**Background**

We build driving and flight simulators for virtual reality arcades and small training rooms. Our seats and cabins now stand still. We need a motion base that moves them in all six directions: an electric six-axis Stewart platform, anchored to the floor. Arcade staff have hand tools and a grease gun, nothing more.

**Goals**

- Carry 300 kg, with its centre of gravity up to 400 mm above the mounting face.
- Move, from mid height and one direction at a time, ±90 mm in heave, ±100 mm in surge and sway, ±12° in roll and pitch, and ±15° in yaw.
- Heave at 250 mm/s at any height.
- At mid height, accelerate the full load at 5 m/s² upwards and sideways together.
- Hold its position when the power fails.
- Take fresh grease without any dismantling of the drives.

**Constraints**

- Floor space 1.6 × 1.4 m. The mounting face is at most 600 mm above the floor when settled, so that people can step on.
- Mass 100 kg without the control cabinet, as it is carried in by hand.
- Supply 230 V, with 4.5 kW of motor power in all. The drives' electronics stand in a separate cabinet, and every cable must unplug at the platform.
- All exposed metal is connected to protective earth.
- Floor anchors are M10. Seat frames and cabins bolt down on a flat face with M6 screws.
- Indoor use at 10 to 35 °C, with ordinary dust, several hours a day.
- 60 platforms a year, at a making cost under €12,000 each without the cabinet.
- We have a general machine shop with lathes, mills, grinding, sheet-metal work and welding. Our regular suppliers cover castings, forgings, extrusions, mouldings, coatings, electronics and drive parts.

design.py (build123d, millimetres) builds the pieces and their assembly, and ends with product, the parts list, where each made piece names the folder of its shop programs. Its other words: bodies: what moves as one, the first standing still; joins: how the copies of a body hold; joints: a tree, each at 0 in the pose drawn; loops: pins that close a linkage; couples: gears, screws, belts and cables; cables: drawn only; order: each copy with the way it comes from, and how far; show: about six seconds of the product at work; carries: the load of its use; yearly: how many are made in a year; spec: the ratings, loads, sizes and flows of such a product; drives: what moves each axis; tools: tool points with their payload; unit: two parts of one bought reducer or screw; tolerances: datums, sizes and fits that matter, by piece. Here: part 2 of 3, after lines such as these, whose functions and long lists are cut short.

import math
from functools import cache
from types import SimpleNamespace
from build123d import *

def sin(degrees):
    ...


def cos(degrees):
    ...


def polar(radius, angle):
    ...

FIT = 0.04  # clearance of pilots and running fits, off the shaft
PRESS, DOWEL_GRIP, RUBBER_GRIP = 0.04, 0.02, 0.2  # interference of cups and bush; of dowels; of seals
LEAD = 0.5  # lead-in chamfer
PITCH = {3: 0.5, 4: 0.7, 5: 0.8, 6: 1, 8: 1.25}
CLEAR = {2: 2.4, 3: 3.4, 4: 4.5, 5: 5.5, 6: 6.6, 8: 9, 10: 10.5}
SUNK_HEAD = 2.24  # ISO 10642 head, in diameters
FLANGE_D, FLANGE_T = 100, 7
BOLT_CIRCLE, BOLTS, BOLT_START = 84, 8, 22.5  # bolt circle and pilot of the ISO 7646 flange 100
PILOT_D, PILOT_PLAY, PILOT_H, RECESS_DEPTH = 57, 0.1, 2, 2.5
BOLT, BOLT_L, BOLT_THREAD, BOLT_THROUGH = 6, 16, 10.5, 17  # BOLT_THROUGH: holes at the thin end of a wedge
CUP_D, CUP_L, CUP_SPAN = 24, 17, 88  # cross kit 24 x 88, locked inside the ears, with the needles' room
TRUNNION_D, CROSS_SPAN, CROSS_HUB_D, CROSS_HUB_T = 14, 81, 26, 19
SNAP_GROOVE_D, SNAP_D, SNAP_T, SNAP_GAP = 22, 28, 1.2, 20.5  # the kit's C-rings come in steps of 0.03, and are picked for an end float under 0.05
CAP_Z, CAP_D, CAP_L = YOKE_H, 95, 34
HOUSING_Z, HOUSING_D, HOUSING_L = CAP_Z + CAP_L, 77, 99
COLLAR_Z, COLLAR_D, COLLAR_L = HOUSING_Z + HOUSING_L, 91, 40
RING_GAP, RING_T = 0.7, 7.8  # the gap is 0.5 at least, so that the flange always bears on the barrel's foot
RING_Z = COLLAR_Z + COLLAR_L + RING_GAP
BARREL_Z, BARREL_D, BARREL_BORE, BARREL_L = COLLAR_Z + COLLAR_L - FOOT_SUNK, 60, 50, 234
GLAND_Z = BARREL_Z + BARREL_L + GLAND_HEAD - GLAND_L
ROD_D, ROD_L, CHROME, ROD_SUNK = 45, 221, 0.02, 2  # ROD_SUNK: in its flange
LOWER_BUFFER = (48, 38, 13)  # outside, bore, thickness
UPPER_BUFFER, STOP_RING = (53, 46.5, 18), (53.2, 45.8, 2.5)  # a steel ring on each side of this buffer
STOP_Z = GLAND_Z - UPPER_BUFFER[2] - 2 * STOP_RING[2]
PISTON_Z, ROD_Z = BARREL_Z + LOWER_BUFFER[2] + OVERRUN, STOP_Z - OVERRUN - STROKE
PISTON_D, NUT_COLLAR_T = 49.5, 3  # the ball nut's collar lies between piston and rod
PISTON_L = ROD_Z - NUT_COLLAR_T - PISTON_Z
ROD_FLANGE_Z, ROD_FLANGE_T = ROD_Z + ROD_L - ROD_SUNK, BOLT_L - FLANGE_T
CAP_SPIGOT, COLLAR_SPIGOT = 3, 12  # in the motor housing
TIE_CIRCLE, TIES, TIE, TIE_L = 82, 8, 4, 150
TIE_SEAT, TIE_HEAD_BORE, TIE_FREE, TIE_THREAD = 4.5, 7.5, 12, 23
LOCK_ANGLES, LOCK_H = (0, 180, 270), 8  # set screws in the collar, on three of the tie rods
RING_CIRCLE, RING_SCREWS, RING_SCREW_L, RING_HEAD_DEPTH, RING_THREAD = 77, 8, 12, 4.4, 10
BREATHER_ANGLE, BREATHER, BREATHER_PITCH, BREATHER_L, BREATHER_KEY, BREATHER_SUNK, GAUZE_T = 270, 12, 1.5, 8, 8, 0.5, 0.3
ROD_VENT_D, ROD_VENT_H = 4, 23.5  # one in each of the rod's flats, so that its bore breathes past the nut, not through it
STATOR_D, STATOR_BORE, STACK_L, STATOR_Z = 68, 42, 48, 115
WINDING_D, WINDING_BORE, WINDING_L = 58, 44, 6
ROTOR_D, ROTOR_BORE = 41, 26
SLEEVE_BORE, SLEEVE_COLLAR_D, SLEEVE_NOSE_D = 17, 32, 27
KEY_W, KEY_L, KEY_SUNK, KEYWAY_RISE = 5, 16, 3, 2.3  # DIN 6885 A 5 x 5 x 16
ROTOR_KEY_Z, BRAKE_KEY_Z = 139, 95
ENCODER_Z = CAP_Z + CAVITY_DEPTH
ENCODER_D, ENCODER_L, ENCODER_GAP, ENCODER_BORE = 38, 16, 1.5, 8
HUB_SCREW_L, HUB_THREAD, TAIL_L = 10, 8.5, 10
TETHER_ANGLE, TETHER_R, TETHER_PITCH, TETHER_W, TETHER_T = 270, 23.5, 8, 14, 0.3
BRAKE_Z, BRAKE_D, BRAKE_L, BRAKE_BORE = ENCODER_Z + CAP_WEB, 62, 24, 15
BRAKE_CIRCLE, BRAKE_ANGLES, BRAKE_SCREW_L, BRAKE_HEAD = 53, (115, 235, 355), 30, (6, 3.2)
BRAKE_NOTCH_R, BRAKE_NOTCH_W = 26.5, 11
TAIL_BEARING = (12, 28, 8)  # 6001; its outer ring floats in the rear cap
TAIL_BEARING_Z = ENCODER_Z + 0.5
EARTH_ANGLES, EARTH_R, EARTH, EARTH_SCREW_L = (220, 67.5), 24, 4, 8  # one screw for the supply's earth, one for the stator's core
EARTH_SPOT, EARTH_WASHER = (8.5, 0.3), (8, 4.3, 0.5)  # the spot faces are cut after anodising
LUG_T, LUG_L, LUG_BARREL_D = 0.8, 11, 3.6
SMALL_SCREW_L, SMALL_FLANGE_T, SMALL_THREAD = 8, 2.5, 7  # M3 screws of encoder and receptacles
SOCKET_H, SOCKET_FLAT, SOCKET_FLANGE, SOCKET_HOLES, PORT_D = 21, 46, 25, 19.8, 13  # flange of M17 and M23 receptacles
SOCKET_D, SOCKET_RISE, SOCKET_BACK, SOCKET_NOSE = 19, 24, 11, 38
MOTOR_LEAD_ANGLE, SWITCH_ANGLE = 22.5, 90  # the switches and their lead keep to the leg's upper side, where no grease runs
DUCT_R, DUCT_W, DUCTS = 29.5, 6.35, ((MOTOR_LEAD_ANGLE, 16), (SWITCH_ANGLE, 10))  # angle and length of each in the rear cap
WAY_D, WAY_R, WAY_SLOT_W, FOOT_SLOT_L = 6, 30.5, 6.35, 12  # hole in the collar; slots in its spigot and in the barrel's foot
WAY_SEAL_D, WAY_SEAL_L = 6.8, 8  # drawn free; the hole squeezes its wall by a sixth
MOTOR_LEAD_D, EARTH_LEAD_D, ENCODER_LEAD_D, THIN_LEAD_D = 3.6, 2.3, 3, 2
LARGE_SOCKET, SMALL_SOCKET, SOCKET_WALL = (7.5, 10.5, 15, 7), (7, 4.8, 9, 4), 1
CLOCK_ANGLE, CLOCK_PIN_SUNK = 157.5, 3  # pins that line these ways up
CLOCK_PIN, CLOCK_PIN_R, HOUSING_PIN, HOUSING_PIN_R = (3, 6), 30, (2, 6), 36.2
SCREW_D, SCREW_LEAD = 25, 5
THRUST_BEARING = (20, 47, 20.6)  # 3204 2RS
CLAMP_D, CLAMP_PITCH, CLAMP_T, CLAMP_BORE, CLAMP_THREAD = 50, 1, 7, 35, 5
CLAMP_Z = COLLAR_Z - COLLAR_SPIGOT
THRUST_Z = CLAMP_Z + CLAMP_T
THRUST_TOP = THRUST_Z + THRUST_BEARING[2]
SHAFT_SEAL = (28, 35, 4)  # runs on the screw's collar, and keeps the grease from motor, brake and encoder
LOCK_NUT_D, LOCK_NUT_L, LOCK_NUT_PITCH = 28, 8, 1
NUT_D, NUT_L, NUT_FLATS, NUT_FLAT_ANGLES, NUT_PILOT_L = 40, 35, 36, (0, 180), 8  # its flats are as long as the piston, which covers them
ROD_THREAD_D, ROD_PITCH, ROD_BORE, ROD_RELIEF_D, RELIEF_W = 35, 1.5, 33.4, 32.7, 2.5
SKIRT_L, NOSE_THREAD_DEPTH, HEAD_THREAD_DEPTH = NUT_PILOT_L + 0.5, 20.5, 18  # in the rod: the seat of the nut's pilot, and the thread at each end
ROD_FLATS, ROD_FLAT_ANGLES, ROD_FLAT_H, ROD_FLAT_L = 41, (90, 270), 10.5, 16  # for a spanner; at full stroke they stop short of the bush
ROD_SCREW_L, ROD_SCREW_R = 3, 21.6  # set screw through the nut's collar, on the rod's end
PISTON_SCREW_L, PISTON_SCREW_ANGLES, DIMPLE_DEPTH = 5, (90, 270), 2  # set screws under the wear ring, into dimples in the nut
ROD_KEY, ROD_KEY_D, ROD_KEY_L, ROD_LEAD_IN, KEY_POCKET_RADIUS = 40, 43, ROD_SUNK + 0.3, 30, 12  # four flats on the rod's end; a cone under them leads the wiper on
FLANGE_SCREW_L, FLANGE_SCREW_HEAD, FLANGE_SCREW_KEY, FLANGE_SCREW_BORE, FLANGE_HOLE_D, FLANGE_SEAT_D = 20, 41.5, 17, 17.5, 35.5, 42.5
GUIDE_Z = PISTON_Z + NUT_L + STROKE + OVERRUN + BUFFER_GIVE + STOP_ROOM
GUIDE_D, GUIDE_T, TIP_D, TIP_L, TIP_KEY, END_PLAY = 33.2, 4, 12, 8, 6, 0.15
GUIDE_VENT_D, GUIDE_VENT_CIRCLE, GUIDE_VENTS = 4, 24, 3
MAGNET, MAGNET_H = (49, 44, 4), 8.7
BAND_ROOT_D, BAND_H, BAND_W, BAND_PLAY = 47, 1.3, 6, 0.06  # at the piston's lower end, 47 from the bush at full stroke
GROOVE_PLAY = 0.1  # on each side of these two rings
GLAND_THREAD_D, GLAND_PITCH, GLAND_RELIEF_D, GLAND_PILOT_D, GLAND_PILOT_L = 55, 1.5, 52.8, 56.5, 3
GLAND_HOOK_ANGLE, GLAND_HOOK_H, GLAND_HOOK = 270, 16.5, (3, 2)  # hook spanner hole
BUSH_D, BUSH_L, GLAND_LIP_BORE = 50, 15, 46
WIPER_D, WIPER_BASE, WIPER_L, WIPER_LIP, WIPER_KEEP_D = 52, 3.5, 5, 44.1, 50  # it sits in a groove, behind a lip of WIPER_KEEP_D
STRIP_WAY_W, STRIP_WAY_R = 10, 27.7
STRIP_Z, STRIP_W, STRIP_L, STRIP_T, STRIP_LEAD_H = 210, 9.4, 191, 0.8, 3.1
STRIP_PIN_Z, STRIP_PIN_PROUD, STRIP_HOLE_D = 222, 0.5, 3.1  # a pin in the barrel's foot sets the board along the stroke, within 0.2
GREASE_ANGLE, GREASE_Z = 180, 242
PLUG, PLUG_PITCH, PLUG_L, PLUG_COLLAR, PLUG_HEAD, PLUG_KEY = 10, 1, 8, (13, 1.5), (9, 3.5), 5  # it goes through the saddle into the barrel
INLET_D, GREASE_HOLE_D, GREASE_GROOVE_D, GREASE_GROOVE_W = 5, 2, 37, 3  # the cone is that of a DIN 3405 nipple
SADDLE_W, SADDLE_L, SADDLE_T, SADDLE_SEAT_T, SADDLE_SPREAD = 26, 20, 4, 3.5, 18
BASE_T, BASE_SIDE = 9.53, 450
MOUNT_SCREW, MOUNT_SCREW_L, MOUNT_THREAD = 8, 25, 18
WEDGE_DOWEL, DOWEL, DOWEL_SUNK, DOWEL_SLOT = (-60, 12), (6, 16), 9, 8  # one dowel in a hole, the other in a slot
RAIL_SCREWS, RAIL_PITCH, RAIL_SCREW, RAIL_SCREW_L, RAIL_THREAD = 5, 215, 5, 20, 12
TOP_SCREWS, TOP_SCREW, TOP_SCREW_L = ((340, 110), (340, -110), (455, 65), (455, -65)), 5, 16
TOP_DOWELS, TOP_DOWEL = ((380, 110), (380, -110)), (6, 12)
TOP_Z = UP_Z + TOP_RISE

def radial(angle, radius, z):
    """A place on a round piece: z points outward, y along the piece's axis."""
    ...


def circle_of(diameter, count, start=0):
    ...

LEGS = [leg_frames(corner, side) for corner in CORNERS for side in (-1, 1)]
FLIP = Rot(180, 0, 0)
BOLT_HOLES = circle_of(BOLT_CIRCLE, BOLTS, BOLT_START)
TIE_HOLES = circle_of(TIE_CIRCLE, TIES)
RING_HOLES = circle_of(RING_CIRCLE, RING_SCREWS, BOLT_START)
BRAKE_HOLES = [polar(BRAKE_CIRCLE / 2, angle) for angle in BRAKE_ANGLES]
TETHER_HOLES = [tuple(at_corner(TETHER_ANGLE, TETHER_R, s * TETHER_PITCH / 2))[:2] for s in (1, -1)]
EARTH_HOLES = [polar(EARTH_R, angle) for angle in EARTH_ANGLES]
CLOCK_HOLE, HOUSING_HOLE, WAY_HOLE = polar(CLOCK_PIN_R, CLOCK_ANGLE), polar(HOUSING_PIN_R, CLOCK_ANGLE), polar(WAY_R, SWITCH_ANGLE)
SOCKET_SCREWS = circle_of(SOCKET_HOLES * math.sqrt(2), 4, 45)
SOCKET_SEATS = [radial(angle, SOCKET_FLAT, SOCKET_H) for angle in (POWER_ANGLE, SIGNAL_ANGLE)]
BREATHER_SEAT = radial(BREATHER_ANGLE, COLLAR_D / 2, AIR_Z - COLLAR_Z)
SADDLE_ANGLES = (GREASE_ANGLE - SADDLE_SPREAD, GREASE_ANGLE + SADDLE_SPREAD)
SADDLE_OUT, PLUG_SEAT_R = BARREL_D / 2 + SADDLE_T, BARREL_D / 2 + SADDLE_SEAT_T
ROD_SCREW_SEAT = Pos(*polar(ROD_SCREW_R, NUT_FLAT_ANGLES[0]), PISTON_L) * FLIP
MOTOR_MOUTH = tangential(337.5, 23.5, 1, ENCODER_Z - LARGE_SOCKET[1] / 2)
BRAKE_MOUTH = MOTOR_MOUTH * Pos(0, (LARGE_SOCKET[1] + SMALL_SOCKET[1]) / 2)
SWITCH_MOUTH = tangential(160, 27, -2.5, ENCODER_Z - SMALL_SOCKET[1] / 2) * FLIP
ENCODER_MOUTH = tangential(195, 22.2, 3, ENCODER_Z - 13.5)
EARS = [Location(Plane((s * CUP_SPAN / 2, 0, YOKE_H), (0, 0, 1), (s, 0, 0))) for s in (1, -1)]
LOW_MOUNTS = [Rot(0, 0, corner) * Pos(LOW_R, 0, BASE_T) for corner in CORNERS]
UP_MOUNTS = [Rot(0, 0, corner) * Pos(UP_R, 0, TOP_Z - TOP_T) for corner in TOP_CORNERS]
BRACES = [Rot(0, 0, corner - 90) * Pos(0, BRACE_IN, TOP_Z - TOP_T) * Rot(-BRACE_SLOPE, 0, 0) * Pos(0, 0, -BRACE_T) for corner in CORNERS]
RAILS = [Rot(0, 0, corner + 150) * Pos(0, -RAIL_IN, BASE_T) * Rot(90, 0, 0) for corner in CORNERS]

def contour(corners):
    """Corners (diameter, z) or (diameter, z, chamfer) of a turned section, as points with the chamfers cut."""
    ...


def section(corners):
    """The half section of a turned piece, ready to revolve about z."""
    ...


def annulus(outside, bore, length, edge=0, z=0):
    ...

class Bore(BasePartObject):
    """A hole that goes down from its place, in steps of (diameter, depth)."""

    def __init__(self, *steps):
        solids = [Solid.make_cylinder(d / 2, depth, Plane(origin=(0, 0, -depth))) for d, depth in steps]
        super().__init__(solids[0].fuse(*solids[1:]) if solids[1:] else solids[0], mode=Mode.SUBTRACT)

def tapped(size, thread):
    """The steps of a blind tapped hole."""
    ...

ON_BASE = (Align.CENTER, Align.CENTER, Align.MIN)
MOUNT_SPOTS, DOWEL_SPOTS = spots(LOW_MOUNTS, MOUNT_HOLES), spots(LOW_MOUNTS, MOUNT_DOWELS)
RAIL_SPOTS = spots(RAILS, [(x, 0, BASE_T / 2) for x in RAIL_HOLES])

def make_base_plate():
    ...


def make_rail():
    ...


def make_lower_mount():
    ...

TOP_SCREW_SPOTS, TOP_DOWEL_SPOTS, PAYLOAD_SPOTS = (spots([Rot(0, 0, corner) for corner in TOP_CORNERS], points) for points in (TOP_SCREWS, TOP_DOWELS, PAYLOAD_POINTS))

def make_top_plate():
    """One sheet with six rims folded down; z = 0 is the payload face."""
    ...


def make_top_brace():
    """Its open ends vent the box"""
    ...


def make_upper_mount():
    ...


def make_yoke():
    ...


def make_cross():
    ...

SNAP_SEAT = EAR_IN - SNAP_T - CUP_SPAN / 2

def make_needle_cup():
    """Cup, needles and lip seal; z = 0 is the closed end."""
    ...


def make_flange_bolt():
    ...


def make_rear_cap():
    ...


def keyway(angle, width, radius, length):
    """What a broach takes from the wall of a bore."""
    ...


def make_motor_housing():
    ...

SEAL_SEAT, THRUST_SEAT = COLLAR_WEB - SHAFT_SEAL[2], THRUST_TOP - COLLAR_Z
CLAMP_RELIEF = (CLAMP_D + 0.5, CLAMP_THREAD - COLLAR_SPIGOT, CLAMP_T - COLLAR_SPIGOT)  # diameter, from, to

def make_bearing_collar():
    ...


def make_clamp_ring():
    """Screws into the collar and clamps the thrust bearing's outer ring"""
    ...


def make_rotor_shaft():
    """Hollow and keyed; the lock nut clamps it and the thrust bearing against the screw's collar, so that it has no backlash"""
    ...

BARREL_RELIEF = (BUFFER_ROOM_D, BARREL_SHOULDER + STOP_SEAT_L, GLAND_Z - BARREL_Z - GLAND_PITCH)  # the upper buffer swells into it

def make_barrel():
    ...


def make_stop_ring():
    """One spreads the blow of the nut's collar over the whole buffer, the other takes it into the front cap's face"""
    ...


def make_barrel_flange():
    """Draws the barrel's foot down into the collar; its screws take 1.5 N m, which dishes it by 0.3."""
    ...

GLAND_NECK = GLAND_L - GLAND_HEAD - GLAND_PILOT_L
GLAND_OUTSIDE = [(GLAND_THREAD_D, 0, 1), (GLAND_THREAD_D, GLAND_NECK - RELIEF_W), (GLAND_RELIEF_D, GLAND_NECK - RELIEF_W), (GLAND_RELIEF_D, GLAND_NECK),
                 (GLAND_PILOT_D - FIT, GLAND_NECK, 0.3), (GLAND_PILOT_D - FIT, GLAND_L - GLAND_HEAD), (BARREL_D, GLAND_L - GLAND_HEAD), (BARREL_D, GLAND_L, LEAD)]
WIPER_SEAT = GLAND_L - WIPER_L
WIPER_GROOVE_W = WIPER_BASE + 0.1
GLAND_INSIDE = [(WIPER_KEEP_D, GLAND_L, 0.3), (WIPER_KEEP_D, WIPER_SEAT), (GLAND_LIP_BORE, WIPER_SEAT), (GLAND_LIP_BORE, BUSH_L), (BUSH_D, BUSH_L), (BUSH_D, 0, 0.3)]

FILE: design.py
GLAND_HOOK_PLACE = radial(GLAND_HOOK_ANGLE, BARREL_D / 2, GLAND_HOOK_H)


def make_front_cap():
    with BuildPart() as cap:
        revolve(section(GLAND_OUTSIDE + GLAND_INSIDE))
        revolve(section(annulus(WIPER_D, GLAND_LIP_BORE, WIPER_GROOVE_W, z=WIPER_SEAT)), mode=Mode.SUBTRACT)
        with Locations(GLAND_HOOK_PLACE):
            Bore(GLAND_HOOK)
    return cap.part


BAND_GROOVE = (BAND_ROOT_D, BAND_H - GROOVE_PLAY, BAND_H + BAND_W + GROOVE_PLAY)  # root, from, to
MAGNET_GROOVE = (MAGNET[1] - 2 * FIT, MAGNET_H - GROOVE_PLAY, MAGNET_H + MAGNET[2] + GROOVE_PLAY)
PISTON_SECTION = annulus(PISTON_D, NUT_D, PISTON_L, 0.3)
PISTON_SCREW_SEATS, PISTON_WALL = [radial(angle, BAND_ROOT_D / 2, BAND_H + BAND_W / 2) for angle in PISTON_SCREW_ANGLES], (BAND_ROOT_D - NUT_D) / 2


def make_piston():
    """A ring that goes over the ball nut's flats, up to its collar, once the rod is tight"""
    with BuildPart() as piston:
        revolve(section(PISTON_SECTION))
        for root, start, end in (BAND_GROOVE, MAGNET_GROOVE):
            revolve(section(annulus(BARREL_BORE, root, end - start, z=start)), mode=Mode.SUBTRACT)
        with Locations(*PISTON_SCREW_SEATS):
            Bore((3, PISTON_WALL + 1))
    return piston.part


ROD_GROUND_D = ROD_D - FIT - 2 * CHROME  # f7 once it is chromed
ROD_GROUND_L = ROD_L - ROD_KEY_L - (ROD_GROUND_D - ROD_KEY_D) / 2 * cos(ROD_LEAD_IN) / sin(ROD_LEAD_IN)
ROD_OUTSIDE = [(ROD_GROUND_D, 0, 0.3), (ROD_GROUND_D, ROD_GROUND_L), (ROD_KEY_D, ROD_L - ROD_KEY_L), (ROD_KEY_D, ROD_L, 0.3)]
ROD_HEAD = [(ROD_THREAD_D, ROD_L, 0.3), (ROD_THREAD_D, ROD_L - HEAD_THREAD_DEPTH), (ROD_BORE, ROD_L - HEAD_THREAD_DEPTH)]
ROD_FOOT = [(ROD_BORE, NOSE_THREAD_DEPTH), (ROD_THREAD_D, NOSE_THREAD_DEPTH), (ROD_THREAD_D, SKIRT_L, 0.3), (NUT_D, SKIRT_L), (NUT_D, 0, 0.3)]
ROD_WALL, ROD_KEY_ANGLES = (ROD_D - ROD_BORE) / 2, range(0, 360, 90)
ROD_FLAT_SEATS = [radial(angle, ROD_FLATS / 2, ROD_FLAT_H) for angle in ROD_FLAT_ANGLES]
INLET_SEAT = radial(GREASE_ANGLE, ROD_GROUND_D / 2, GREASE_Z - ROD_Z)


def make_rod():
    """A tube with a thread in each end. The nut is drawn into its skirt with 100 N m, flats against flats, before the barrel goes on.
    The flats on its upper end key it to its flange, and so keep the grease inlet under the plug"""
    with BuildPart() as rod:
        revolve(section(ROD_OUTSIDE + ROD_HEAD + ROD_FOOT))
        with Locations(*ROD_FLAT_SEATS):
            Box(ROD_D, ROD_FLAT_L, ROD_WALL, align=(Align.CENTER, Align.MIN, Align.MIN), mode=Mode.SUBTRACT)
            with Locations((0, ROD_VENT_H - ROD_FLAT_H)):
                Bore((ROD_VENT_D, ROD_WALL))
        with Locations(*[radial(angle, (ROD_KEY - PILOT_PLAY) / 2, ROD_L - ROD_KEY_L / 2) for angle in ROD_KEY_ANGLES]):
            Box(ROD_D, ROD_KEY_L, ROD_WALL, align=ON_BASE, mode=Mode.SUBTRACT)
        with Locations(INLET_SEAT):
            CounterSinkHole(GREASE_HOLE_D / 2, INLET_D / 2, ROD_WALL, 90)
    return rod.part


ROD_FLANGE_WEB = ROD_FLANGE_T - RECESS_DEPTH
ROD_FLANGE_OUTSIDE = [(FLANGE_D, 0, LEAD), (FLANGE_D, ROD_FLANGE_T)]
ROD_FLANGE_INSIDE = [(PILOT_D, ROD_FLANGE_T, LEAD), (PILOT_D, ROD_FLANGE_WEB), (FLANGE_SEAT_D, ROD_FLANGE_WEB),
                     (FLANGE_HOLE_D, ROD_FLANGE_WEB - (FLANGE_SEAT_D - FLANGE_HOLE_D) / 2), (FLANGE_HOLE_D, 0)]
KEY_POCKET_EDGE = 0.3


def make_rod_flange():
    with BuildPart() as flange:
        revolve(section(ROD_FLANGE_OUTSIDE + ROD_FLANGE_INSIDE))
        with BuildSketch():
            RectangleRounded(ROD_KEY, ROD_KEY, KEY_POCKET_RADIUS)
        extrude(amount=ROD_SUNK, mode=Mode.SUBTRACT)
        chamfer(flange.faces().sort_by(Axis.Z)[0].inner_wires()[0].edges(), KEY_POCKET_EDGE)
        with Locations(*[(*point, ROD_FLANGE_T) for point in BOLT_HOLES]):
            Bore((BOLT, ROD_FLANGE_T))
        with Locations(*[(*point, ROD_FLANGE_T) for point in circle_of(BOLT_CIRCLE, 2)]):  # the inner one takes the rod's earth lead, from below
            Bore((EARTH, ROD_FLANGE_T))
    return flange.part


FLANGE_SCREW_NECK = (ROD_THREAD_D - FLANGE_SEAT_D) / 2
FLANGE_SCREW_RELIEF = (ROD_RELIEF_D, FLANGE_SCREW_NECK - RELIEF_W, FLANGE_SCREW_NECK)  # root, from, to
FLANGE_SCREW_OUTSIDE = [(ROD_THREAD_D, -FLANGE_SCREW_L, 1), (ROD_THREAD_D, FLANGE_SCREW_NECK), (FLANGE_SCREW_HEAD, (FLANGE_SCREW_HEAD - FLANGE_SEAT_D) / 2), (FLANGE_SCREW_HEAD, 0)]
FLANGE_SCREW_INSIDE = [(FLANGE_SCREW_BORE, 0, 1.5), (FLANGE_SCREW_BORE, -FLANGE_SCREW_L)]


def make_flange_screw():
    """Hollow, to clear the ball screw's tip; z = 0 is its head. It is drawn up twice to 100 N m from above while the flange is held, which clamps
    flange and rod with twice the peak thrust. Its thread lock is the weak kind, so that it comes out for a new wiper"""
    with BuildPart() as screw:
        revolve(section(FLANGE_SCREW_OUTSIDE + FLANGE_SCREW_INSIDE))
        revolve(section(annulus(FLANGE_HOLE_D, ROD_RELIEF_D, RELIEF_W, z=FLANGE_SCREW_RELIEF[1])), mode=Mode.SUBTRACT)
        with BuildSketch():
            RegularPolygon(FLANGE_SCREW_KEY / 2, 6, major_radius=False)
        extrude(amount=-FLANGE_SCREW_L, mode=Mode.SUBTRACT)
    return screw.part


GUIDE_SECTION = annulus(GUIDE_D, TIP_D + 2 * FIT, GUIDE_T, LEAD)


def make_tip_guide():
    """Steadies the screw's free end in the rod"""
    with BuildPart() as guide:
        revolve(section(GUIDE_SECTION))
        with PolarLocations(GUIDE_VENT_CIRCLE / 2, GUIDE_VENTS):
            Hole(GUIDE_VENT_D / 2)
    return guide.part


def saddle_outline():
    """Corners of the grease saddle's three outer faces and its sides; the barrel's axis is the origin, x points outward."""
    half = [(math.sqrt(BARREL_D**2 - SADDLE_W**2) / 2, SADDLE_W / 2), ((SADDLE_OUT - SADDLE_W / 2 * sin(SADDLE_SPREAD)) / cos(SADDLE_SPREAD), SADDLE_W / 2),
            (PLUG_SEAT_R, (SADDLE_OUT - PLUG_SEAT_R * cos(SADDLE_SPREAD)) / sin(SADDLE_SPREAD))]
    return [(x, -y) for x, y in half] + half[::-1]


def make_grease_saddle():
    with BuildPart() as saddle:
        with BuildSketch():
            Polygon(*saddle_outline(), align=None)
            Circle(BARREL_D / 2, mode=Mode.SUBTRACT)
        extrude(amount=SADDLE_L / 2, both=True)
        with Locations(radial(0, PLUG_SEAT_R, 0)):
            Bore((CLEAR[PLUG], SADDLE_T + 1))
        with Locations(*[radial(angle - GREASE_ANGLE, SADDLE_OUT, 0) for angle in SADDLE_ANGLES]):
            Bore((CLEAR[3], SADDLE_T + 1))
    return saddle.part


def make_limit_board():
    """Carries a Hall switch at each end of the stroke, and hangs on its pin while it is bonded"""
    with BuildPart() as board:
        Box(STRIP_W, STRIP_L, STRIP_T, align=(Align.CENTER, Align.MIN, Align.MIN))
        with Locations((0, STRIP_PIN_Z - STRIP_Z)):
            Hole(STRIP_HOLE_D / 2)
    return board.part


# ================================================================ cylinder: bought pieces
def make_ring(outside, bore, length, edge=0):
    with BuildPart() as ring:
        revolve(section(annulus(outside, bore, length, edge)))
    return ring.part


def make_wiper():
    """Its lip is drawn free; the rod squeezes the section by a tenth."""
    outside = WIPER_D + RUBBER_GRIP
    with BuildPart() as wiper:
        revolve(section([(outside, 0, 0.3), (outside, WIPER_BASE, 0.3), (WIPER_KEEP_D - 1, WIPER_BASE), (ROD_D, WIPER_L), (WIPER_LIP, WIPER_L - 1), (GLAND_LIP_BORE, 0)]))
    return wiper.part


def make_shaft_seal():
    """Its lip is drawn free, and faces the grease"""
    shaft, outside, width = SHAFT_SEAL[0], SHAFT_SEAL[1] + RUBBER_GRIP, SHAFT_SEAL[2] - 0.2
    with BuildPart() as seal:
        revolve(section([(outside, 0, 0.3), (outside, width, 0.3), (outside - 2.4, width), (outside - 2.4, 1.2), (shaft + 3, 1.2), (shaft + 1, width), (shaft - 0.6, width - 0.8), (shaft + 1.6, 0)]))
    return seal.part


def ball_rows(bore, outside, width, rows, play=0):
    """Each row of balls as one ring"""
    with BuildPart() as balls:
        with Locations(*[(0, 0, (k + 0.5) * width / rows) for k in range(rows)]):
            Torus((bore + outside) / 4, 0.15 * (outside - bore) + play)
    return balls.part


def make_inner_ring(bore, outside, width, rows=1):
    with BuildPart() as ring:
        revolve(section(annulus(bore + 0.32 * (outside - bore), bore, width, 0.3)))
        add(ball_rows(bore, outside, width, rows, FIT), mode=Mode.SUBTRACT)
    return ring.part


def make_outer_ring(bore, outside, width, rows=1):
    """With the balls, cage and seals, which stand back from the faces."""
    inside, shoulder = bore + 0.32 * (outside - bore) + 0.6, outside - 0.3 * (outside - bore)
    with BuildPart() as ring:
        revolve(section([(outside, 0, 0.3), (outside, width, 0.3), (shoulder, width), (shoulder, width - 0.5), (inside, width - 0.5), (inside, 0.5), (shoulder, 0.5), (shoulder, 0)]))
        add(ball_rows(bore, outside, width, rows))
    return ring.part


TIP_CLIP = (11.5, 1)  # DIN 471 12 x 1: groove, thickness
TIP_CLIP_Z, TIP_Z = GUIDE_Z + GUIDE_T + END_PLAY, GUIDE_Z + TIP_L
SCREW_END_Z = TAIL_BEARING_Z + 0.5 - TAIL_L
LOCK_THREAD = (STATOR_Z - LOCK_NUT_L - 1, STATOR_Z + 1)
KEY_SEATS = [radial(0, bore / 2 - KEY_SUNK, z) for bore, z in ((SLEEVE_BORE, ROTOR_KEY_Z), (BRAKE_BORE, BRAKE_KEY_Z))]


def make_ball_screw():
    """Ball screw 25 x 5 with machined ends, in the leg's stations. Its shrunk-on collar is the bearing's shoulder and the seal's track;
    a key in its tip holds it while the lock nut takes 25 N m"""
    journals = [(ENCODER_BORE, SCREW_END_Z + TAIL_L, LEAD), (TAIL_BEARING[0] + 0.01, TAIL_BEARING_Z + TAIL_BEARING[2], LEAD), (BRAKE_BORE - FIT / 2, LOCK_THREAD[0], LEAD),
                (SLEEVE_BORE, LOCK_THREAD[1], 0.7), (SLEEVE_BORE - FIT / 2, THRUST_Z + 1), (THRUST_BEARING[0], THRUST_TOP, 1), (SHAFT_SEAL[0], BARREL_Z + 1, 1)]
    starts = [SCREW_END_Z] + [end for _, end, *_ in journals]
    tail = [corner for (d, end, *lead_in), start in zip(journals, starts) for corner in ((d, start, *lead_in), (d, end))]
    with BuildPart() as screw:
        revolve(section([(0, SCREW_END_Z), *tail, (SCREW_D, starts[-1]), (SCREW_D, GUIDE_Z, 1), (TIP_D - FIT, GUIDE_Z), (TIP_D - FIT, TIP_Z, LEAD), (0, TIP_Z)]))
        revolve(section(annulus(SCREW_D, TIP_CLIP[0], TIP_CLIP[1] + 0.1, z=TIP_CLIP_Z)), mode=Mode.SUBTRACT)
        with BuildSketch(*KEY_SEATS):
            SlotOverall(KEY_L, KEY_W, rotation=90)
        extrude(amount=KEY_W, mode=Mode.SUBTRACT)
        with BuildSketch(Plane.XY.offset(TIP_Z)):
            RegularPolygon(TIP_KEY / 2, 6, major_radius=False)
        extrude(amount=-TIP_L, mode=Mode.SUBTRACT)
        with Locations(Pos(0, 0, SCREW_END_Z) * FLIP):
            Bore(*tapped(3, HUB_THREAD))
    return screw.part


NUT_SEAT = PISTON_L + NUT_COLLAR_T
NUT_NOSE = NUT_SEAT + NUT_PILOT_L + RELIEF_W


def make_ball_nut():
    """Three-circuit nut, ordered to drawing with spanner flats, a collar, a threaded nose, and a grease groove that the rod's skirt closes.
    Its 0.03 of play lets it tilt further than wear ring and bush let the rod, so that they take the leg's bending"""
    body, bore, grease = NUT_D - FIT, SCREW_D + 2 * FIT, GREASE_Z - PISTON_Z
    with BuildPart() as nut:
        revolve(section([(body, 0, LEAD), (body, PISTON_L), (PISTON_D, PISTON_L, 0.3), (PISTON_D, NUT_SEAT, 0.3), (body, NUT_SEAT), (body, NUT_NOSE - RELIEF_W, LEAD),
                         (ROD_RELIEF_D, NUT_NOSE - RELIEF_W), (ROD_RELIEF_D, NUT_NOSE), (ROD_THREAD_D, NUT_NOSE), (ROD_THREAD_D, NUT_L, 1), (bore, NUT_L), (bore, 0)]))
        revolve(section(annulus(NUT_D, GREASE_GROOVE_D, GREASE_GROOVE_W, z=grease - GREASE_GROOVE_W / 2)), mode=Mode.SUBTRACT)
        with Locations(radial(GREASE_ANGLE, NUT_D / 2, grease)):
            Bore((GREASE_HOLE_D, NUT_D / 4))
        with Locations(*[radial(angle, NUT_FLATS / 2, PISTON_L / 2) for angle in NUT_FLAT_ANGLES]):
            Box(NUT_D, PISTON_L, NUT_D - NUT_FLATS, align=ON_BASE, mode=Mode.SUBTRACT)
        with Locations(*PISTON_SCREW_SEATS):
            Bore((CLEAR[3], PISTON_WALL + DIMPLE_DEPTH))
        with Locations(ROD_SCREW_SEAT):
            Bore((3, NUT_COLLAR_T))
    return nut.part


def make_lock_nut():
    with BuildPart() as nut:
        revolve(section([(LOCK_NUT_D, 0, LEAD), (LOCK_NUT_D, LOCK_NUT_L - 1), (LOCK_NUT_D - 4, LOCK_NUT_L - 1), (LOCK_NUT_D - 4, LOCK_NUT_L), (SLEEVE_BORE, LOCK_NUT_L), (SLEEVE_BORE, 0)]))
        with PolarLocations(LOCK_NUT_D / 2, 4):
            Box(3.6, 4, 2 * LOCK_NUT_L, mode=Mode.SUBTRACT)
    return nut.part


def make_key():
    with BuildPart() as key:
        with BuildSketch():
            SlotOverall(KEY_L, KEY_W, rotation=90)
        extrude(amount=KEY_W)
    return key.part


def make_clip(groove, outside, thickness, gap):
    with BuildPart() as clip:
        with BuildSketch():
            Circle(outside / 2)
            Circle(groove / 2, mode=Mode.SUBTRACT)
            Rectangle(outside, gap, align=(Align.MIN, Align.CENTER), mode=Mode.SUBTRACT)
        extrude(amount=thickness)
    return clip.part


def make_stator():
    """Laminated stack with potted end windings"""
    with BuildPart() as stator:
        revolve(section(annulus(STATOR_D - FIT, STATOR_BORE, STACK_L, 0.4)))
        revolve(section(annulus(WINDING_D, WINDING_BORE, STACK_L + 2 * WINDING_L, 1, -WINDING_L)))
    return stator.part


def make_rotor():
    """Ten magnets on a steel yoke"""
    with BuildPart() as rotor:
        revolve(section(annulus(ROTOR_D, ROTOR_BORE, STACK_L, 0.4)))
        with PolarLocations(ROTOR_D / 2, 10):
            Box(5, 1.5, STACK_L, align=ON_BASE, mode=Mode.SUBTRACT)
    return rotor.part


BRAKE_HUB_D, BRAKE_DISC_D, BRAKE_DISC = 23, 46, (15, 3.5)  # the disc's height in the brake, and its thickness


def make_brake():
    """Coil body, springs, pressure plate and cover plate, with two notches for the leads"""
    with BuildPart() as brake:
        revolve(section(annulus(BRAKE_D - FIT, BRAKE_HUB_D + 1, BRAKE_L, LEAD)))
        revolve(section(annulus(BRAKE_DISC_D + 1, BRAKE_HUB_D, BRAKE_DISC[1] + 0.3, z=BRAKE_DISC[0] - 0.15)), mode=Mode.SUBTRACT)
        with Locations((0, 0, BRAKE_L)):
            Bore((LOCK_NUT_D + 2, BRAKE_L - sum(BRAKE_DISC)))
            with Locations(*BRAKE_HOLES):
                Bore(BRAKE_HEAD, (CLEAR[3], BRAKE_L))
        with Locations(*[radial(angle, BRAKE_NOTCH_R, BRAKE_L / 2) for angle, _ in DUCTS]):
            Box(BRAKE_NOTCH_W, BRAKE_L, BRAKE_NOTCH_W, align=ON_BASE, mode=Mode.SUBTRACT)
    return brake.part


def make_brake_disc():
    with BuildPart() as disc:
        revolve(section(annulus(BRAKE_HUB_D, BRAKE_BORE, BRAKE_L - 5, 1, 3)))
        revolve(section(annulus(BRAKE_DISC_D, BRAKE_HUB_D - 2, BRAKE_DISC[1], z=BRAKE_DISC[0])))
        add(keyway(0, KEY_W, BRAKE_BORE / 2 + KEYWAY_RISE, BRAKE_L), mode=Mode.SUBTRACT)
    return disc.part


def plug_section(size):
    """The inside of a socket; the cut corner is its key."""
    x, y = size[0] / 2 - SOCKET_WALL, size[1] / 2 - SOCKET_WALL
    with BuildSketch() as sketch:
        Polygon((-x, -y), (x, -y), (x, y - 1), (x - 1, y), (-x, y), align=None)
    return sketch.sketch


def make_socket(size):
    """On a receptacle's lead; z = 0 is its mouth"""
    width, height, length, _ = size
    with BuildPart() as socket:
        with BuildSketch():
            RectangleRounded(width, height, SOCKET_WALL)
        extrude(amount=-length)
        extrude(plug_section(size), -0.6 * length, mode=Mode.SUBTRACT)
    return socket.part


def make_plug(size):
    with BuildPart() as plug:
        extrude(plug_section(size), size[3])
        extrude(plug_section(size), -0.6 * size[2])
    return plug.part


ENCODER_HUB_D, ENCODER_HUB_L, HUB_FLOOR = 15, 12.5, 2.5


def make_encoder():
    """It rides on its hub in bearings of its own; z = 0 is the rear cap's web"""
    with BuildPart() as encoder:
        revolve(section(annulus(ENCODER_D, ENCODER_HUB_D + 0.6, ENCODER_L, LEAD, -ENCODER_GAP - ENCODER_L)))
        add(Pos(0, 0, -ENCODER_Z) * ENCODER_MOUTH * make_socket(SMALL_SOCKET))
    return encoder.part


def make_encoder_hub():
    """A screw in the shaft's end draws it against the tail bearing"""
    with BuildPart() as hub:
        revolve(section([(ENCODER_HUB_D, 0, 0.3), (ENCODER_HUB_D, ENCODER_HUB_L, 0.3), (ENCODER_BORE + FIT / 2, ENCODER_HUB_L, LEAD), (ENCODER_BORE + FIT / 2, HUB_FLOOR), (CLEAR[3], HUB_FLOOR), (CLEAR[3], 0)]))
    return hub.part


def make_encoder_tether():
    """A spring leaf that only keeps the encoder from turning; z = 0 is the web, x points outward"""
    body, leg, toe, knee, end = ENCODER_D / 2, ENCODER_D / 2 + 1, TETHER_R + 3.5, -8, -13
    with BuildPart() as tether:
        with BuildSketch(Plane.XZ):
            inner = [(toe, 0), (leg, 0), (leg, knee), (body, knee - 2), (body, end)]
            Polygon(*inner, *[(x + TETHER_T, z) for x, z in inner[:1:-1]], (leg + TETHER_T, -TETHER_T), (toe, -TETHER_T), align=None)
        extrude(amount=TETHER_W / 2, both=True)
        with Locations((TETHER_R, TETHER_PITCH / 2), (TETHER_R, -TETHER_PITCH / 2)):
            Bore((CLEAR[3], TETHER_T))
    return tether.part


def make_earth_lug():
    """Its lead leaves along y."""
    with BuildPart() as lug:
        with BuildSketch():
            Circle(EARTH_WASHER[0] / 2)
            Rectangle(LUG_BARREL_D - 1, LUG_L, align=(Align.CENTER, Align.MIN))
            Circle(EARTH_WASHER[1] / 2, mode=Mode.SUBTRACT)
        extrude(amount=LUG_T)
        with BuildSketch(Plane((0, LUG_L, LUG_BARREL_D / 2 + 0.1), z_dir=(0, -1, 0))):
            Circle(LUG_BARREL_D / 2)
        extrude(amount=LUG_L / 2)
    return lug.part

def make_receptacle():
    """Angled M17 receptacle, whose elbow swivels to free each screw for the key; z = 0 is its flange's face, the plug comes along y."""
    with BuildPart() as socket:
        with BuildSketch():
            RectangleRounded(SOCKET_FLANGE, SOCKET_FLANGE, 2.5)
            with Locations(*SOCKET_SCREWS):
                Circle(CLEAR[3] / 2, mode=Mode.SUBTRACT)
        extrude(amount=SMALL_FLANGE_T)
        revolve(section([(0, 0), (SOCKET_D + 1, 0), (SOCKET_D + 1, 8, LEAD), (SOCKET_D - 3, 8), (SOCKET_D - 3, SOCKET_RISE), (0, SOCKET_RISE)]))
        with BuildSketch(Plane.XY.offset(SOCKET_RISE)):
            Polygon(*[(d / 2, y) for d, y in contour([(0, -SOCKET_BACK), (SOCKET_D, -SOCKET_BACK, 2), (SOCKET_D, 20), (SOCKET_D - 3, 20), (SOCKET_D - 3, 23), (SOCKET_D - 1, 23),
                                                      (SOCKET_D - 1, SOCKET_NOSE, 1), (SOCKET_D - 5, SOCKET_NOSE), (SOCKET_D - 5, SOCKET_NOSE - 8), (0, SOCKET_NOSE - 8)])], align=None)
        revolve(axis=Axis((0, 0, SOCKET_RISE), (0, 1, 0)))
        with Locations((0, SOCKET_NOSE - 5, SOCKET_RISE + SOCKET_D / 2 - 3)):
            Box(1.5, 7, 2)  # polarising key
    return socket.part


def make_grease_plug():
    with BuildPart() as plug:
        revolve(section([(0, -PLUG_L), (PLUG, -PLUG_L, LEAD), (PLUG, 0), (PLUG_COLLAR[0], 0), (*PLUG_COLLAR, 0.3), (PLUG_HEAD[0], PLUG_COLLAR[1]), (*PLUG_HEAD, LEAD), (0, PLUG_HEAD[1])]))
        with BuildSketch(Plane.XY.offset(PLUG_HEAD[1])):
            RegularPolygon(PLUG_KEY / 2, 6, major_radius=False)
        extrude(amount=-PLUG_KEY, mode=Mode.SUBTRACT)
    return plug.part


def make_breather():
    with BuildPart() as breather:
        revolve(section([(0, -BREATHER_L), (BREATHER, -BREATHER_L, 0.8), (BREATHER, 0, LEAD), (0, 0)]))
        with BuildSketch():
            RegularPolygon(BREATHER_KEY / 2, 6, major_radius=False)
        extrude(amount=GAUZE_T - BREATHER_L, mode=Mode.SUBTRACT)
    return breather.part


def make_socket_screw(size, length, kind="cap"):
    """ISO 4762 cap, ISO 7380 button, ISO 10642 sunk or ISO 4026 set screw."""
    cap_d, dome_d, dome_h = {3: 5.5, 4: 7}.get(size), 1.9 * size, 0.55 * size
    head, top, key = {
        "cap": ([(size, 0), (cap_d, 0), (cap_d, size, size / 10)], size, {3: 2.5, 4: 3}.get(size)),
        "button": ([(size, 0), (dome_d, 0), (dome_d, size / 10), (1.6 * size, dome_h * 2 / 3), (size, dome_h)], dome_h, {3: 2, 4: 2.5}.get(size)),
        "sunk": ([(size, (1 - SUNK_HEAD) * size / 2), (SUNK_HEAD * size, 0)], 0, {5: 3, 8: 5}.get(size)),
        "set": ([(size, 0)], 0, size / 2),
    }[kind]
    with BuildPart() as screw:
        revolve(section([(0, -length), (size, -length, 0.12 * size), *head, (0, top)]))
        with BuildSketch(Plane.XY.offset(top)):
            RegularPolygon(key / 2, 6, major_radius=False)
        extrude(amount=-0.4 * size, mode=Mode.SUBTRACT)
    return screw.part


def make_dowel(diameter, length):
    with BuildPart() as dowel:
        revolve(section([(0, 0), (diameter, 0, diameter / 10), (diameter, length, diameter / 10), (0, length)]))
    return dowel.part


# ================================================================ assembly
def placed(piece, places):
    return [place * piece for place in places]


def on_legs(piece, *places):
    """Copies of a piece on all six legs; a place is a station or a location in the leg's frame."""
    return [leg.place * (place if isinstance(place, Location) else Pos(0, 0, place)) * piece for leg in LEGS for place in places]


def on_yokes(piece, *places):
    return [yoke * place * piece for leg in LEGS for yoke in leg.yokes for place in places]


def ring_of(points, z, turn=Location()):
    return [Pos(*point, z) * turn for point in points]


SOCKETS = [Pos(0, 0, CAP_Z) * seat for seat in SOCKET_SEATS]
LOCK_SCREWS = [radial(angle, (TIE_CIRCLE + TIE) / 2 + 3, COLLAR_Z + LOCK_H) for angle in LOCK_ANGLES]
PISTON_SCREWS = [Pos(0, 0, PISTON_Z) * seat * Pos(0, 0, PISTON_SCREW_L - PISTON_WALL - DIMPLE_DEPTH) for seat in PISTON_SCREW_SEATS]
SADDLE_SCREWS = [radial(angle, SADDLE_OUT, GREASE_Z) for angle in SADDLE_ANGLES]
# The toothed washer lies between the bare spot face and the lug.
EARTH_SEATS = [Pos(*point, ENCODER_Z + EARTH_SPOT[1]) * Rot(0, 0, angle + turn) * FLIP for point, angle, turn in zip(EARTH_HOLES, EARTH_ANGLES, (180, 0))]
LUG_SEATS = [seat * Pos(0, 0, EARTH_WASHER[2]) for seat in EARTH_SEATS]
HUB_Z = TAIL_BEARING_Z - ENCODER_HUB_L

if __name__ == "__main__":
    button, receptacle, key = make_socket_screw(3, SMALL_SCREW_L, "button"), make_receptacle(), make_key()
    small_socket, small_plug = make_socket(SMALL_SOCKET), make_plug(SMALL_SOCKET)
    assembly = Compound(children=[
        Location() * make_base_plate(),  # Base plate-1
        *placed(make_rail(), RAILS),  # Rail
        *placed(make_lower_mount(), LOW_MOUNTS),  # Lower mount
        *placed(make_dowel(*DOWEL), ring_of(DOWEL_SPOTS, BASE_T - DOWEL[1] / 2)),  # Mount dowel
        *placed(make_socket_screw(MOUNT_SCREW, MOUNT_SCREW_L, "sunk"), ring_of(MOUNT_SPOTS, 0, FLIP)),  # Mount screw
        *placed(make_socket_screw(RAIL_SCREW, RAIL_SCREW_L, "sunk"), ring_of(RAIL_SPOTS, 0, FLIP)),  # Rail screw
        Pos(0, 0, TOP_Z) * make_top_plate(),  # Top plate-1
        *placed(make_top_brace(), BRACES),  # Top brace
        *placed(make_upper_mount(), UP_MOUNTS),  # Upper mount
        *placed(make_dowel(*TOP_DOWEL), ring_of(TOP_DOWEL_SPOTS, TOP_Z - TOP_DOWEL[1])),  # Top dowel
        *placed(make_socket_screw(TOP_SCREW, TOP_SCREW_L, "sunk"), ring_of(TOP_SCREW_SPOTS, TOP_Z)),  # Top screw
        *on_yokes(make_yoke(), Location()),  # Yoke
        *placed(make_cross(), [place for leg in LEGS for place in leg.crosses]),  # Cross
        *on_yokes(make_needle_cup(), *EARS),  # Needle cup
        *on_yokes(make_clip(SNAP_GROOVE_D, SNAP_D, SNAP_T, SNAP_GAP), *[ear * Pos(0, 0, SNAP_SEAT) * Rot(0, 0, 90) for ear in EARS]),  # Snap ring
        *on_yokes(make_flange_bolt(), *ring_of(BOLT_HOLES, FLANGE_T)),  # Flange bolt
        *on_legs(make_rear_cap(), CAP_Z),  # Rear cap
        *on_legs(make_motor_housing(), HOUSING_Z),  # Motor housing
        *on_legs(make_bearing_collar(), COLLAR_Z),  # Bearing collar
        *on_legs(make_ring(HOUSING_PIN[0] + PRESS, 0.6 * HOUSING_PIN[0], HOUSING_PIN[1], 0.15), *[Pos(*HOUSING_HOLE, z - CLOCK_PIN_SUNK) for z in (HOUSING_Z, COLLAR_Z)]),  # Housing pin
        *on_legs(make_socket_screw(TIE, TIE_L), *ring_of(TIE_HOLES, CAP_Z + TIE_SEAT, FLIP)),  # Tie rod
        *on_legs(make_socket_screw(3, 3, "set"), *LOCK_SCREWS),  # Tie set screw
        *on_legs(make_barrel(), BARREL_Z),  # Barrel
        *on_legs(make_barrel_flange(), RING_Z),  # Barrel flange
        *on_legs(make_socket_screw(4, RING_SCREW_L), *ring_of(RING_HOLES, RING_Z + RING_T - RING_HEAD_DEPTH)),  # Barrel screw
        *on_legs(make_dowel(*CLOCK_PIN), Pos(*CLOCK_HOLE, BARREL_Z - CLOCK_PIN_SUNK)),  # Barrel dowel
        *on_legs(make_front_cap(), GLAND_Z),  # Front cap
        *on_legs(make_ring(BUSH_D + PRESS, ROD_D + 0.01, BUSH_L, 0.4), GLAND_Z),  # Rod bush
        *on_legs(make_wiper(), GLAND_Z + WIPER_SEAT),  # Rod wiper
        *on_legs(make_ring(*LOWER_BUFFER), BARREL_Z),  # Lower buffer
        *on_legs(make_ring(*UPPER_BUFFER), STOP_Z + STOP_RING[2]),  # Upper buffer
        *on_legs(make_stop_ring(), STOP_Z, GLAND_Z - STOP_RING[2]),  # Stop ring
        *on_legs(make_shaft_seal(), COLLAR_Z + SEAL_SEAT),  # Shaft seal
        *on_legs(make_ring(WAY_SEAL_D, THIN_LEAD_D, WAY_SEAL_L, LEAD), Pos(*WAY_HOLE, COLLAR_Z)),  # Lead seal
        *on_legs(make_limit_board(), radial(SWITCH_ANGLE, STRIP_WAY_R, STRIP_Z) * Rot(0, 180, 0)),  # Limit switch board
        *on_legs(make_dowel(*CLOCK_PIN), radial(SWITCH_ANGLE, STRIP_WAY_R - STRIP_T - STRIP_PIN_PROUD, STRIP_PIN_Z)),  # Board pin
        *on_legs(make_grease_saddle(), Pos(0, 0, GREASE_Z) * Rot(0, 0, GREASE_ANGLE)),  # Grease saddle
        *on_legs(button, *SADDLE_SCREWS),  # Saddle screw
        *on_legs(make_grease_plug(), radial(GREASE_ANGLE, PLUG_SEAT_R, GREASE_Z)),  # Grease plug
        *on_legs(make_stator(), STATOR_Z),  # Motor stator
        *on_legs(make_rotor(), STATOR_Z),  # Motor rotor
        *on_legs(make_rotor_shaft(), STATOR_Z),  # Rotor shaft
        *on_legs(key, *KEY_SEATS),  # Key
        *on_legs(make_brake(), BRAKE_Z),  # Brake
        *on_legs(make_brake_disc(), BRAKE_Z),  # Brake disc
        *on_legs(make_socket_screw(3, BRAKE_SCREW_L), *ring_of(BRAKE_HOLES, BRAKE_Z + BRAKE_L - BRAKE_HEAD[1])),  # Brake screw
        *on_legs(make_encoder(), ENCODER_Z),  # Encoder
        *on_legs(make_encoder_hub(), HUB_Z),  # Encoder hub
        *on_legs(make_encoder_tether(), Pos(0, 0, ENCODER_Z) * Rot(0, 0, TETHER_ANGLE)),  # Encoder tether
        *on_legs(make_socket_screw(3, HUB_SCREW_L), Pos(0, 0, HUB_Z) * FLIP),  # Hub screw
        *on_legs(button, *ring_of(TETHER_HOLES, ENCODER_Z - TETHER_T, FLIP)),  # Encoder screw
        *on_legs(small_plug, ENCODER_MOUTH),  # Encoder plug
        *on_legs(make_socket(LARGE_SOCKET), MOTOR_MOUTH),  # Motor socket
        *on_legs(make_plug(LARGE_SOCKET), MOTOR_MOUTH),  # Motor plug
        *on_legs(small_socket, BRAKE_MOUTH),  # Brake socket
        *on_legs(small_plug, BRAKE_MOUTH),  # Brake plug
        *on_legs(small_socket, SWITCH_MOUTH),  # Switch socket
        *on_legs(small_plug, SWITCH_MOUTH),  # Switch plug
        *on_legs(make_ring(*EARTH_WASHER), *EARTH_SEATS),  # Earth washer
        *on_legs(make_earth_lug(), *LUG_SEATS),  # Earth lug
        *on_legs(make_socket_screw(EARTH, EARTH_SCREW_L, "button"), *[seat * Pos(0, 0, LUG_T) for seat in LUG_SEATS]),  # Earth screw
        *on_legs(make_breather(), Pos(0, 0, COLLAR_Z) * BREATHER_SEAT * Pos(0, 0, -BREATHER_SUNK)),  # Breather
        *on_legs(receptacle, SOCKETS[0]),  # Power receptacle
        *on_legs(receptacle, SOCKETS[1]),  # Signal receptacle
        *on_legs(button, *[socket * place for socket in SOCKETS for place in ring_of(SOCKET_SCREWS, SMALL_FLANGE_T)]),  # Receptacle screw
        *on_legs(make_inner_ring(*TAIL_BEARING), TAIL_BEARING_Z),  # Tail bearing inner ring
        *on_legs(make_outer_ring(*TAIL_BEARING), TAIL_BEARING_Z),  # Tail bearing outer ring
        *on_legs(make_inner_ring(*THRUST_BEARING, rows=2), THRUST_Z),  # Thrust bearing inner ring
        *on_legs(make_outer_ring(*THRUST_BEARING, rows=2), THRUST_Z),  # Thrust bearing outer ring
        *on_legs(make_clamp_ring(), CLAMP_Z),  # Clamp ring
        *on_legs(make_lock_nut(), STATOR_Z - LOCK_NUT_L),  # Bearing lock nut
        *on_legs(make_ball_screw(), 0),  # Ball screw
        *on_legs(make_ball_nut(), PISTON_Z),  # Ball nut
        *on_legs(make_tip_guide(), GUIDE_Z),  # Tip guide
        *on_legs(make_clip(TIP_CLIP[0], 16, TIP_CLIP[1], 2), TIP_CLIP_Z),  # Tip clip
        *on_legs(make_piston(), PISTON_Z),  # Piston
        *on_legs(make_clip(BAND_ROOT_D, BARREL_BORE - BAND_PLAY, BAND_W, 2), PISTON_Z + BAND_H),  # Wear ring
        *on_legs(make_clip(MAGNET[1], MAGNET[0], MAGNET[2], 1), PISTON_Z + MAGNET_H),  # Magnet ring
        *on_legs(make_socket_screw(3, PISTON_SCREW_L, "set"), *PISTON_SCREWS),  # Piston set screw
        *on_legs(make_rod(), ROD_Z),  # Rod
        *on_legs(make_socket_screw(3, ROD_SCREW_L, "set"), Pos(0, 0, PISTON_Z) * ROD_SCREW_SEAT),  # Rod set screw
        *on_legs(make_rod_flange(), ROD_FLANGE_Z),  # Rod flange
        *on_legs(make_flange_screw(), ROD_FLANGE_Z + ROD_FLANGE_WEB),  # Flange screw
    ])


# ================================================================ product
POWDER, BLACK, BLUE = "#2f2e33 paint", "#3a3941 anodised aluminium", "#1c3597 anodised aluminium"
ALUMINIUM, SHEET, CASTING = "aluminium 6061-T6", "aluminium 5052-H32", "aluminium A356"


def made(name, material, finish, *threads):
    return {name: {"folder": name.lower().replace(" ", "_"), "material": material, "finish": finish} | ({"threads": list(threads)} if threads else {})}


def bought(names, what, finish="steel", **more):
    return {name: {"bought": what, "finish": finish, **more} for name in names.split(", ")}


def thread(d, pitch, start, end, male=False, at=(0, 0)):
    return {"male": male, "d": d, "pitch": pitch, "from": [*at, start], "to": [*at, end]}


MOTOR = "frameless servo motor 220 V 750 W, 2.4 N m at 3000 rpm, 7.2 N m peak, with thermal switch and earth lead"
BRAKE = "spring-applied brake 24 V 11 W, 3.2 N m"
ENCODER = "multi-turn absolute encoder 5 V, 23 bit, blind hollow shaft 8, with its own bearings, spring tether and plug"
BALL_SCREW = "ball screw 25x5, axial play 0.03, with machined ends"
THRUST = "sealed double-row angular contact ball bearing 3204 2RS C2 20x47x20.6"
PIECES = (
    made("Base plate", SHEET, POWDER) | made("Rail", SHEET, POWDER) | made("Lower mount", CASTING, POWDER)
    | made("Top plate", SHEET, POWDER) | made("Top brace", SHEET, POWDER) | made("Upper mount", CASTING, POWDER) | made("Yoke", "alloy steel 42CrMo4", "#232326 paint")
    | made("Rear cap", ALUMINIUM, BLACK) | made("Motor housing", ALUMINIUM, BLUE)
    | made("Bearing collar", ALUMINIUM, BLACK, thread(CLAMP_D, CLAMP_PITCH, -COLLAR_SPIGOT, CLAMP_RELIEF[1]))
    | made("Clamp ring", "steel C45", "blackened steel", thread(CLAMP_D, CLAMP_PITCH, 0, CLAMP_THREAD, True))
    | made("Rotor shaft", "steel C45", "blackened steel")
    | made("Barrel", ALUMINIUM, BLACK, thread(GLAND_THREAD_D, GLAND_PITCH, BARREL_RELIEF[2], BARREL_L - GLAND_PILOT_L))
    | made("Barrel flange", ALUMINIUM, BLACK) | made("Stop ring", "alloy steel 42CrMo4", "blackened steel")
    | made("Front cap", ALUMINIUM, BLACK, thread(GLAND_THREAD_D, GLAND_PITCH, 0, GLAND_NECK - RELIEF_W, True))
    | made("Piston", ALUMINIUM, "aluminium")
    | made("Rod", "steel C45", "chrome", thread(ROD_THREAD_D, ROD_PITCH, SKIRT_L, NOSE_THREAD_DEPTH), thread(ROD_THREAD_D, ROD_PITCH, ROD_L - HEAD_THREAD_DEPTH, ROD_L))
    | made("Rod flange", "steel C45", "blackened steel")
    | made("Flange screw", "steel C45", "blackened steel", thread(ROD_THREAD_D, ROD_PITCH, -FLANGE_SCREW_L, FLANGE_SCREW_RELIEF[1], True))
    | made("Tip guide", "acetal (POM)", "white plastic") | made("Grease saddle", ALUMINIUM, BLACK) | made("Limit switch board", "FR4", "green plastic")
    | bought("Cross", f"universal joint cross {TRUNNION_D}x{CROSS_SPAN}, case-hardened and ground", "chrome", material="case-hardening steel 16MnCr5")
    | bought("Needle cup", f"sealed needle bearing cup {TRUNNION_D}x{CUP_D}x{CUP_L}, grooved", "chrome", material="bearing steel 100Cr6", grams=33)
    | bought("Snap ring", f"inside C-ring clip for a {CUP_D} needle cup, {SNAP_T} thick, selected", material="spring steel", flexible=True)
    | bought("Flange bolt", f"twelve-point flange bolt M{BOLT}x{BOLT_L} 10.9, thread lock", "chrome", material="bolt steel 23MnB4", threads=[thread(BOLT, PITCH[BOLT], 0, -BOLT_L, True)])
    | bought("Mount dowel", "ISO2338 {}x{}".format(*DOWEL)) | bought("Top dowel", "ISO2338 {}x{}".format(*TOP_DOWEL), "blackened steel")
    | bought("Barrel dowel, Board pin", "ISO2338 {}x{}".format(*CLOCK_PIN)) | bought("Housing pin", "spring pin ISO 8752 {}x{}".format(*HOUSING_PIN), material="spring steel")
    | bought("Top screw", f"ISO10642 M{TOP_SCREW}x{TOP_SCREW_L}", "blackened steel")
    | bought("Mount screw", f"ISO10642 M{MOUNT_SCREW}x{MOUNT_SCREW_L}", "blackened steel")
    | bought("Rail screw", f"ISO10642 M{RAIL_SCREW}x{RAIL_SCREW_L}", "blackened steel")
    | bought("Tie rod", f"motor through bolt M{TIE}x{TIE_L} 8.8, hexagon socket head", "steel", material="bolt steel 23MnB4", threads=[thread(TIE, PITCH[TIE], 20 - TIE_L, -TIE_L, True)])
    | bought("Barrel screw", f"ISO4762 M4x{RING_SCREW_L}", "blackened steel")
    | bought("Brake screw", f"ISO4762 M3x{BRAKE_SCREW_L}") | bought("Hub screw", f"ISO4762 M3x{HUB_SCREW_L}")
    | bought("Saddle screw, Encoder screw, Receptacle screw", f"ISO7380 M3x{SMALL_SCREW_L}", "zinc steel") | bought("Earth screw", f"ISO7380 M{EARTH}x{EARTH_SCREW_L}", "zinc steel")
    | bought("Tie set screw", "ISO4026 M3x3", "zinc steel") | bought("Rod set screw", f"ISO4026 M3x{ROD_SCREW_L}") | bought("Piston set screw", f"ISO4026 M3x{PISTON_SCREW_L}")
    | bought("Key", "parallel key DIN 6885 A 5x5x16", material="steel C45")
    | bought("Tip clip", "circlip DIN 471 12x1", material="spring steel", flexible=True)
    | bought("Motor stator", MOTOR, "copper", material="electrical steel M270-35A", grams=810)
    | bought("Motor rotor", MOTOR, material="electrical steel M270-35A", grams=280)
    | bought("Brake", BRAKE, "zinc steel", material="mild steel S235", grams=380) | bought("Brake disc", BRAKE, "blackened steel", material="steel C45", grams=60)
    | bought("Encoder", ENCODER, "black plastic", material="PBT-GF30", grams=35) | bought("Encoder hub", ENCODER, material="stainless steel 303", grams=12)
    | bought("Encoder tether", ENCODER, material="stainless spring steel 301", flexible=True) | bought("Encoder plug", ENCODER, "white plastic", material="PA6 V0")
    | bought("Motor socket, Motor plug", "keyed latching plug and socket, 6 poles, 300 V 8 A, 15 A peak", "black plastic", material="PA6 V0")
    | bought("Brake socket, Brake plug", "keyed latching plug and socket, 2 poles, 50 V 2 A", "white plastic", material="PA6 V0")
    | bought("Switch socket, Switch plug", "keyed latching plug and socket, 4 poles, 50 V 1 A", "white plastic", material="PA6 V0")
    | bought("Tail bearing inner ring, Tail bearing outer ring", "BEARING 6001")
    | bought("Thrust bearing inner ring", THRUST, material="bearing steel 100Cr6", grams=50) | bought("Thrust bearing outer ring", THRUST, material="bearing steel 100Cr6", grams=110)
    | bought("Bearing lock nut", "self-locking slotted nut M17x1", material="steel C45", threads=[thread(SLEEVE_BORE, LOCK_NUT_PITCH, 0, LOCK_NUT_L)])
    | bought("Ball screw", BALL_SCREW, material="bearing steel 100Cr6", grams=1020,
             threads=[thread(SLEEVE_BORE, LOCK_NUT_PITCH, *LOCK_THREAD, True), thread(3, PITCH[3], SCREW_END_Z, SCREW_END_Z + HUB_THREAD)])
    | bought("Ball nut", BALL_SCREW, material="bearing steel 100Cr6", grams=185,
             threads=[thread(ROD_THREAD_D, ROD_PITCH, NUT_NOSE, NUT_L, True), thread(3, PITCH[3], PISTON_L, NUT_SEAT, at=polar(ROD_SCREW_R, NUT_FLAT_ANGLES[0]))])
    | bought("Rod bush", f"oil-free bronze bush {ROD_D}x{BUSH_D}x{BUSH_L}", "bronze", material="phosphor bronze")
    | bought("Rod wiper", f"rod wiper seal {ROD_D}x{WIPER_D}x{WIPER_L}", "black rubber", material="rubber NBR")
    | bought("Shaft seal", "radial shaft seal {}x{}x{}".format(*SHAFT_SEAL), "black rubber", material="rubber NBR")
    | bought("Lead seal", f"slit cable grommet for a {WAY_D} hole and a {THIN_LEAD_D} lead", "black rubber", material="rubber NBR")
    | bought("Wear ring", f"split piston guide ring {BARREL_BORE}x{BAND_ROOT_D}x{BAND_W}", "brown plastic", material="phenolic laminate", flexible=True)
    | bought("Magnet ring", "split rubber-bonded ferrite magnet ring {}x{}x{}, south pole outside".format(*MAGNET), "dark grey rubber", material="rubber NBR", grams=5.5)
    | bought("Lower buffer", "polyurethane buffer ring {}x{}x{}, 60 Shore D".format(*LOWER_BUFFER), "orange rubber", material="TPU")
    | bought("Upper buffer", "polyurethane buffer ring {}x{}x{}, 64 Shore D".format(*UPPER_BUFFER), "orange rubber", material="TPU")
    | bought("Grease plug", f"screw plug M{PLUG}x{PLUG_PITCH} with collar and hexagon socket", "brass", material="brass C360", threads=[thread(PLUG, PLUG_PITCH, 0, -PLUG_L, True)])
    | bought("Earth lug", "ring terminal M4, 1.5 mm2", "brass", material="brass C260") | bought("Earth washer", "toothed lock washer DIN 6797 4.3", material="spring steel")
    | bought("Breather", f"flush vent plug M{BREATHER}x{BREATHER_PITCH} with 100 micron wire gauze", "blackened steel", material="stainless steel 303",
             threads=[thread(BREATHER, BREATHER_PITCH, 0, -BREATHER_L, True)])
    | bought("Power receptacle", "angled M17 power connector, 9 poles, 630 V 14 A", "chrome", material="zinc", grams=70)
    | bought("Signal receptacle", "angled M17 signal connector, 17 poles, 60 V 3 A", "chrome", material="zinc", grams=70)
)
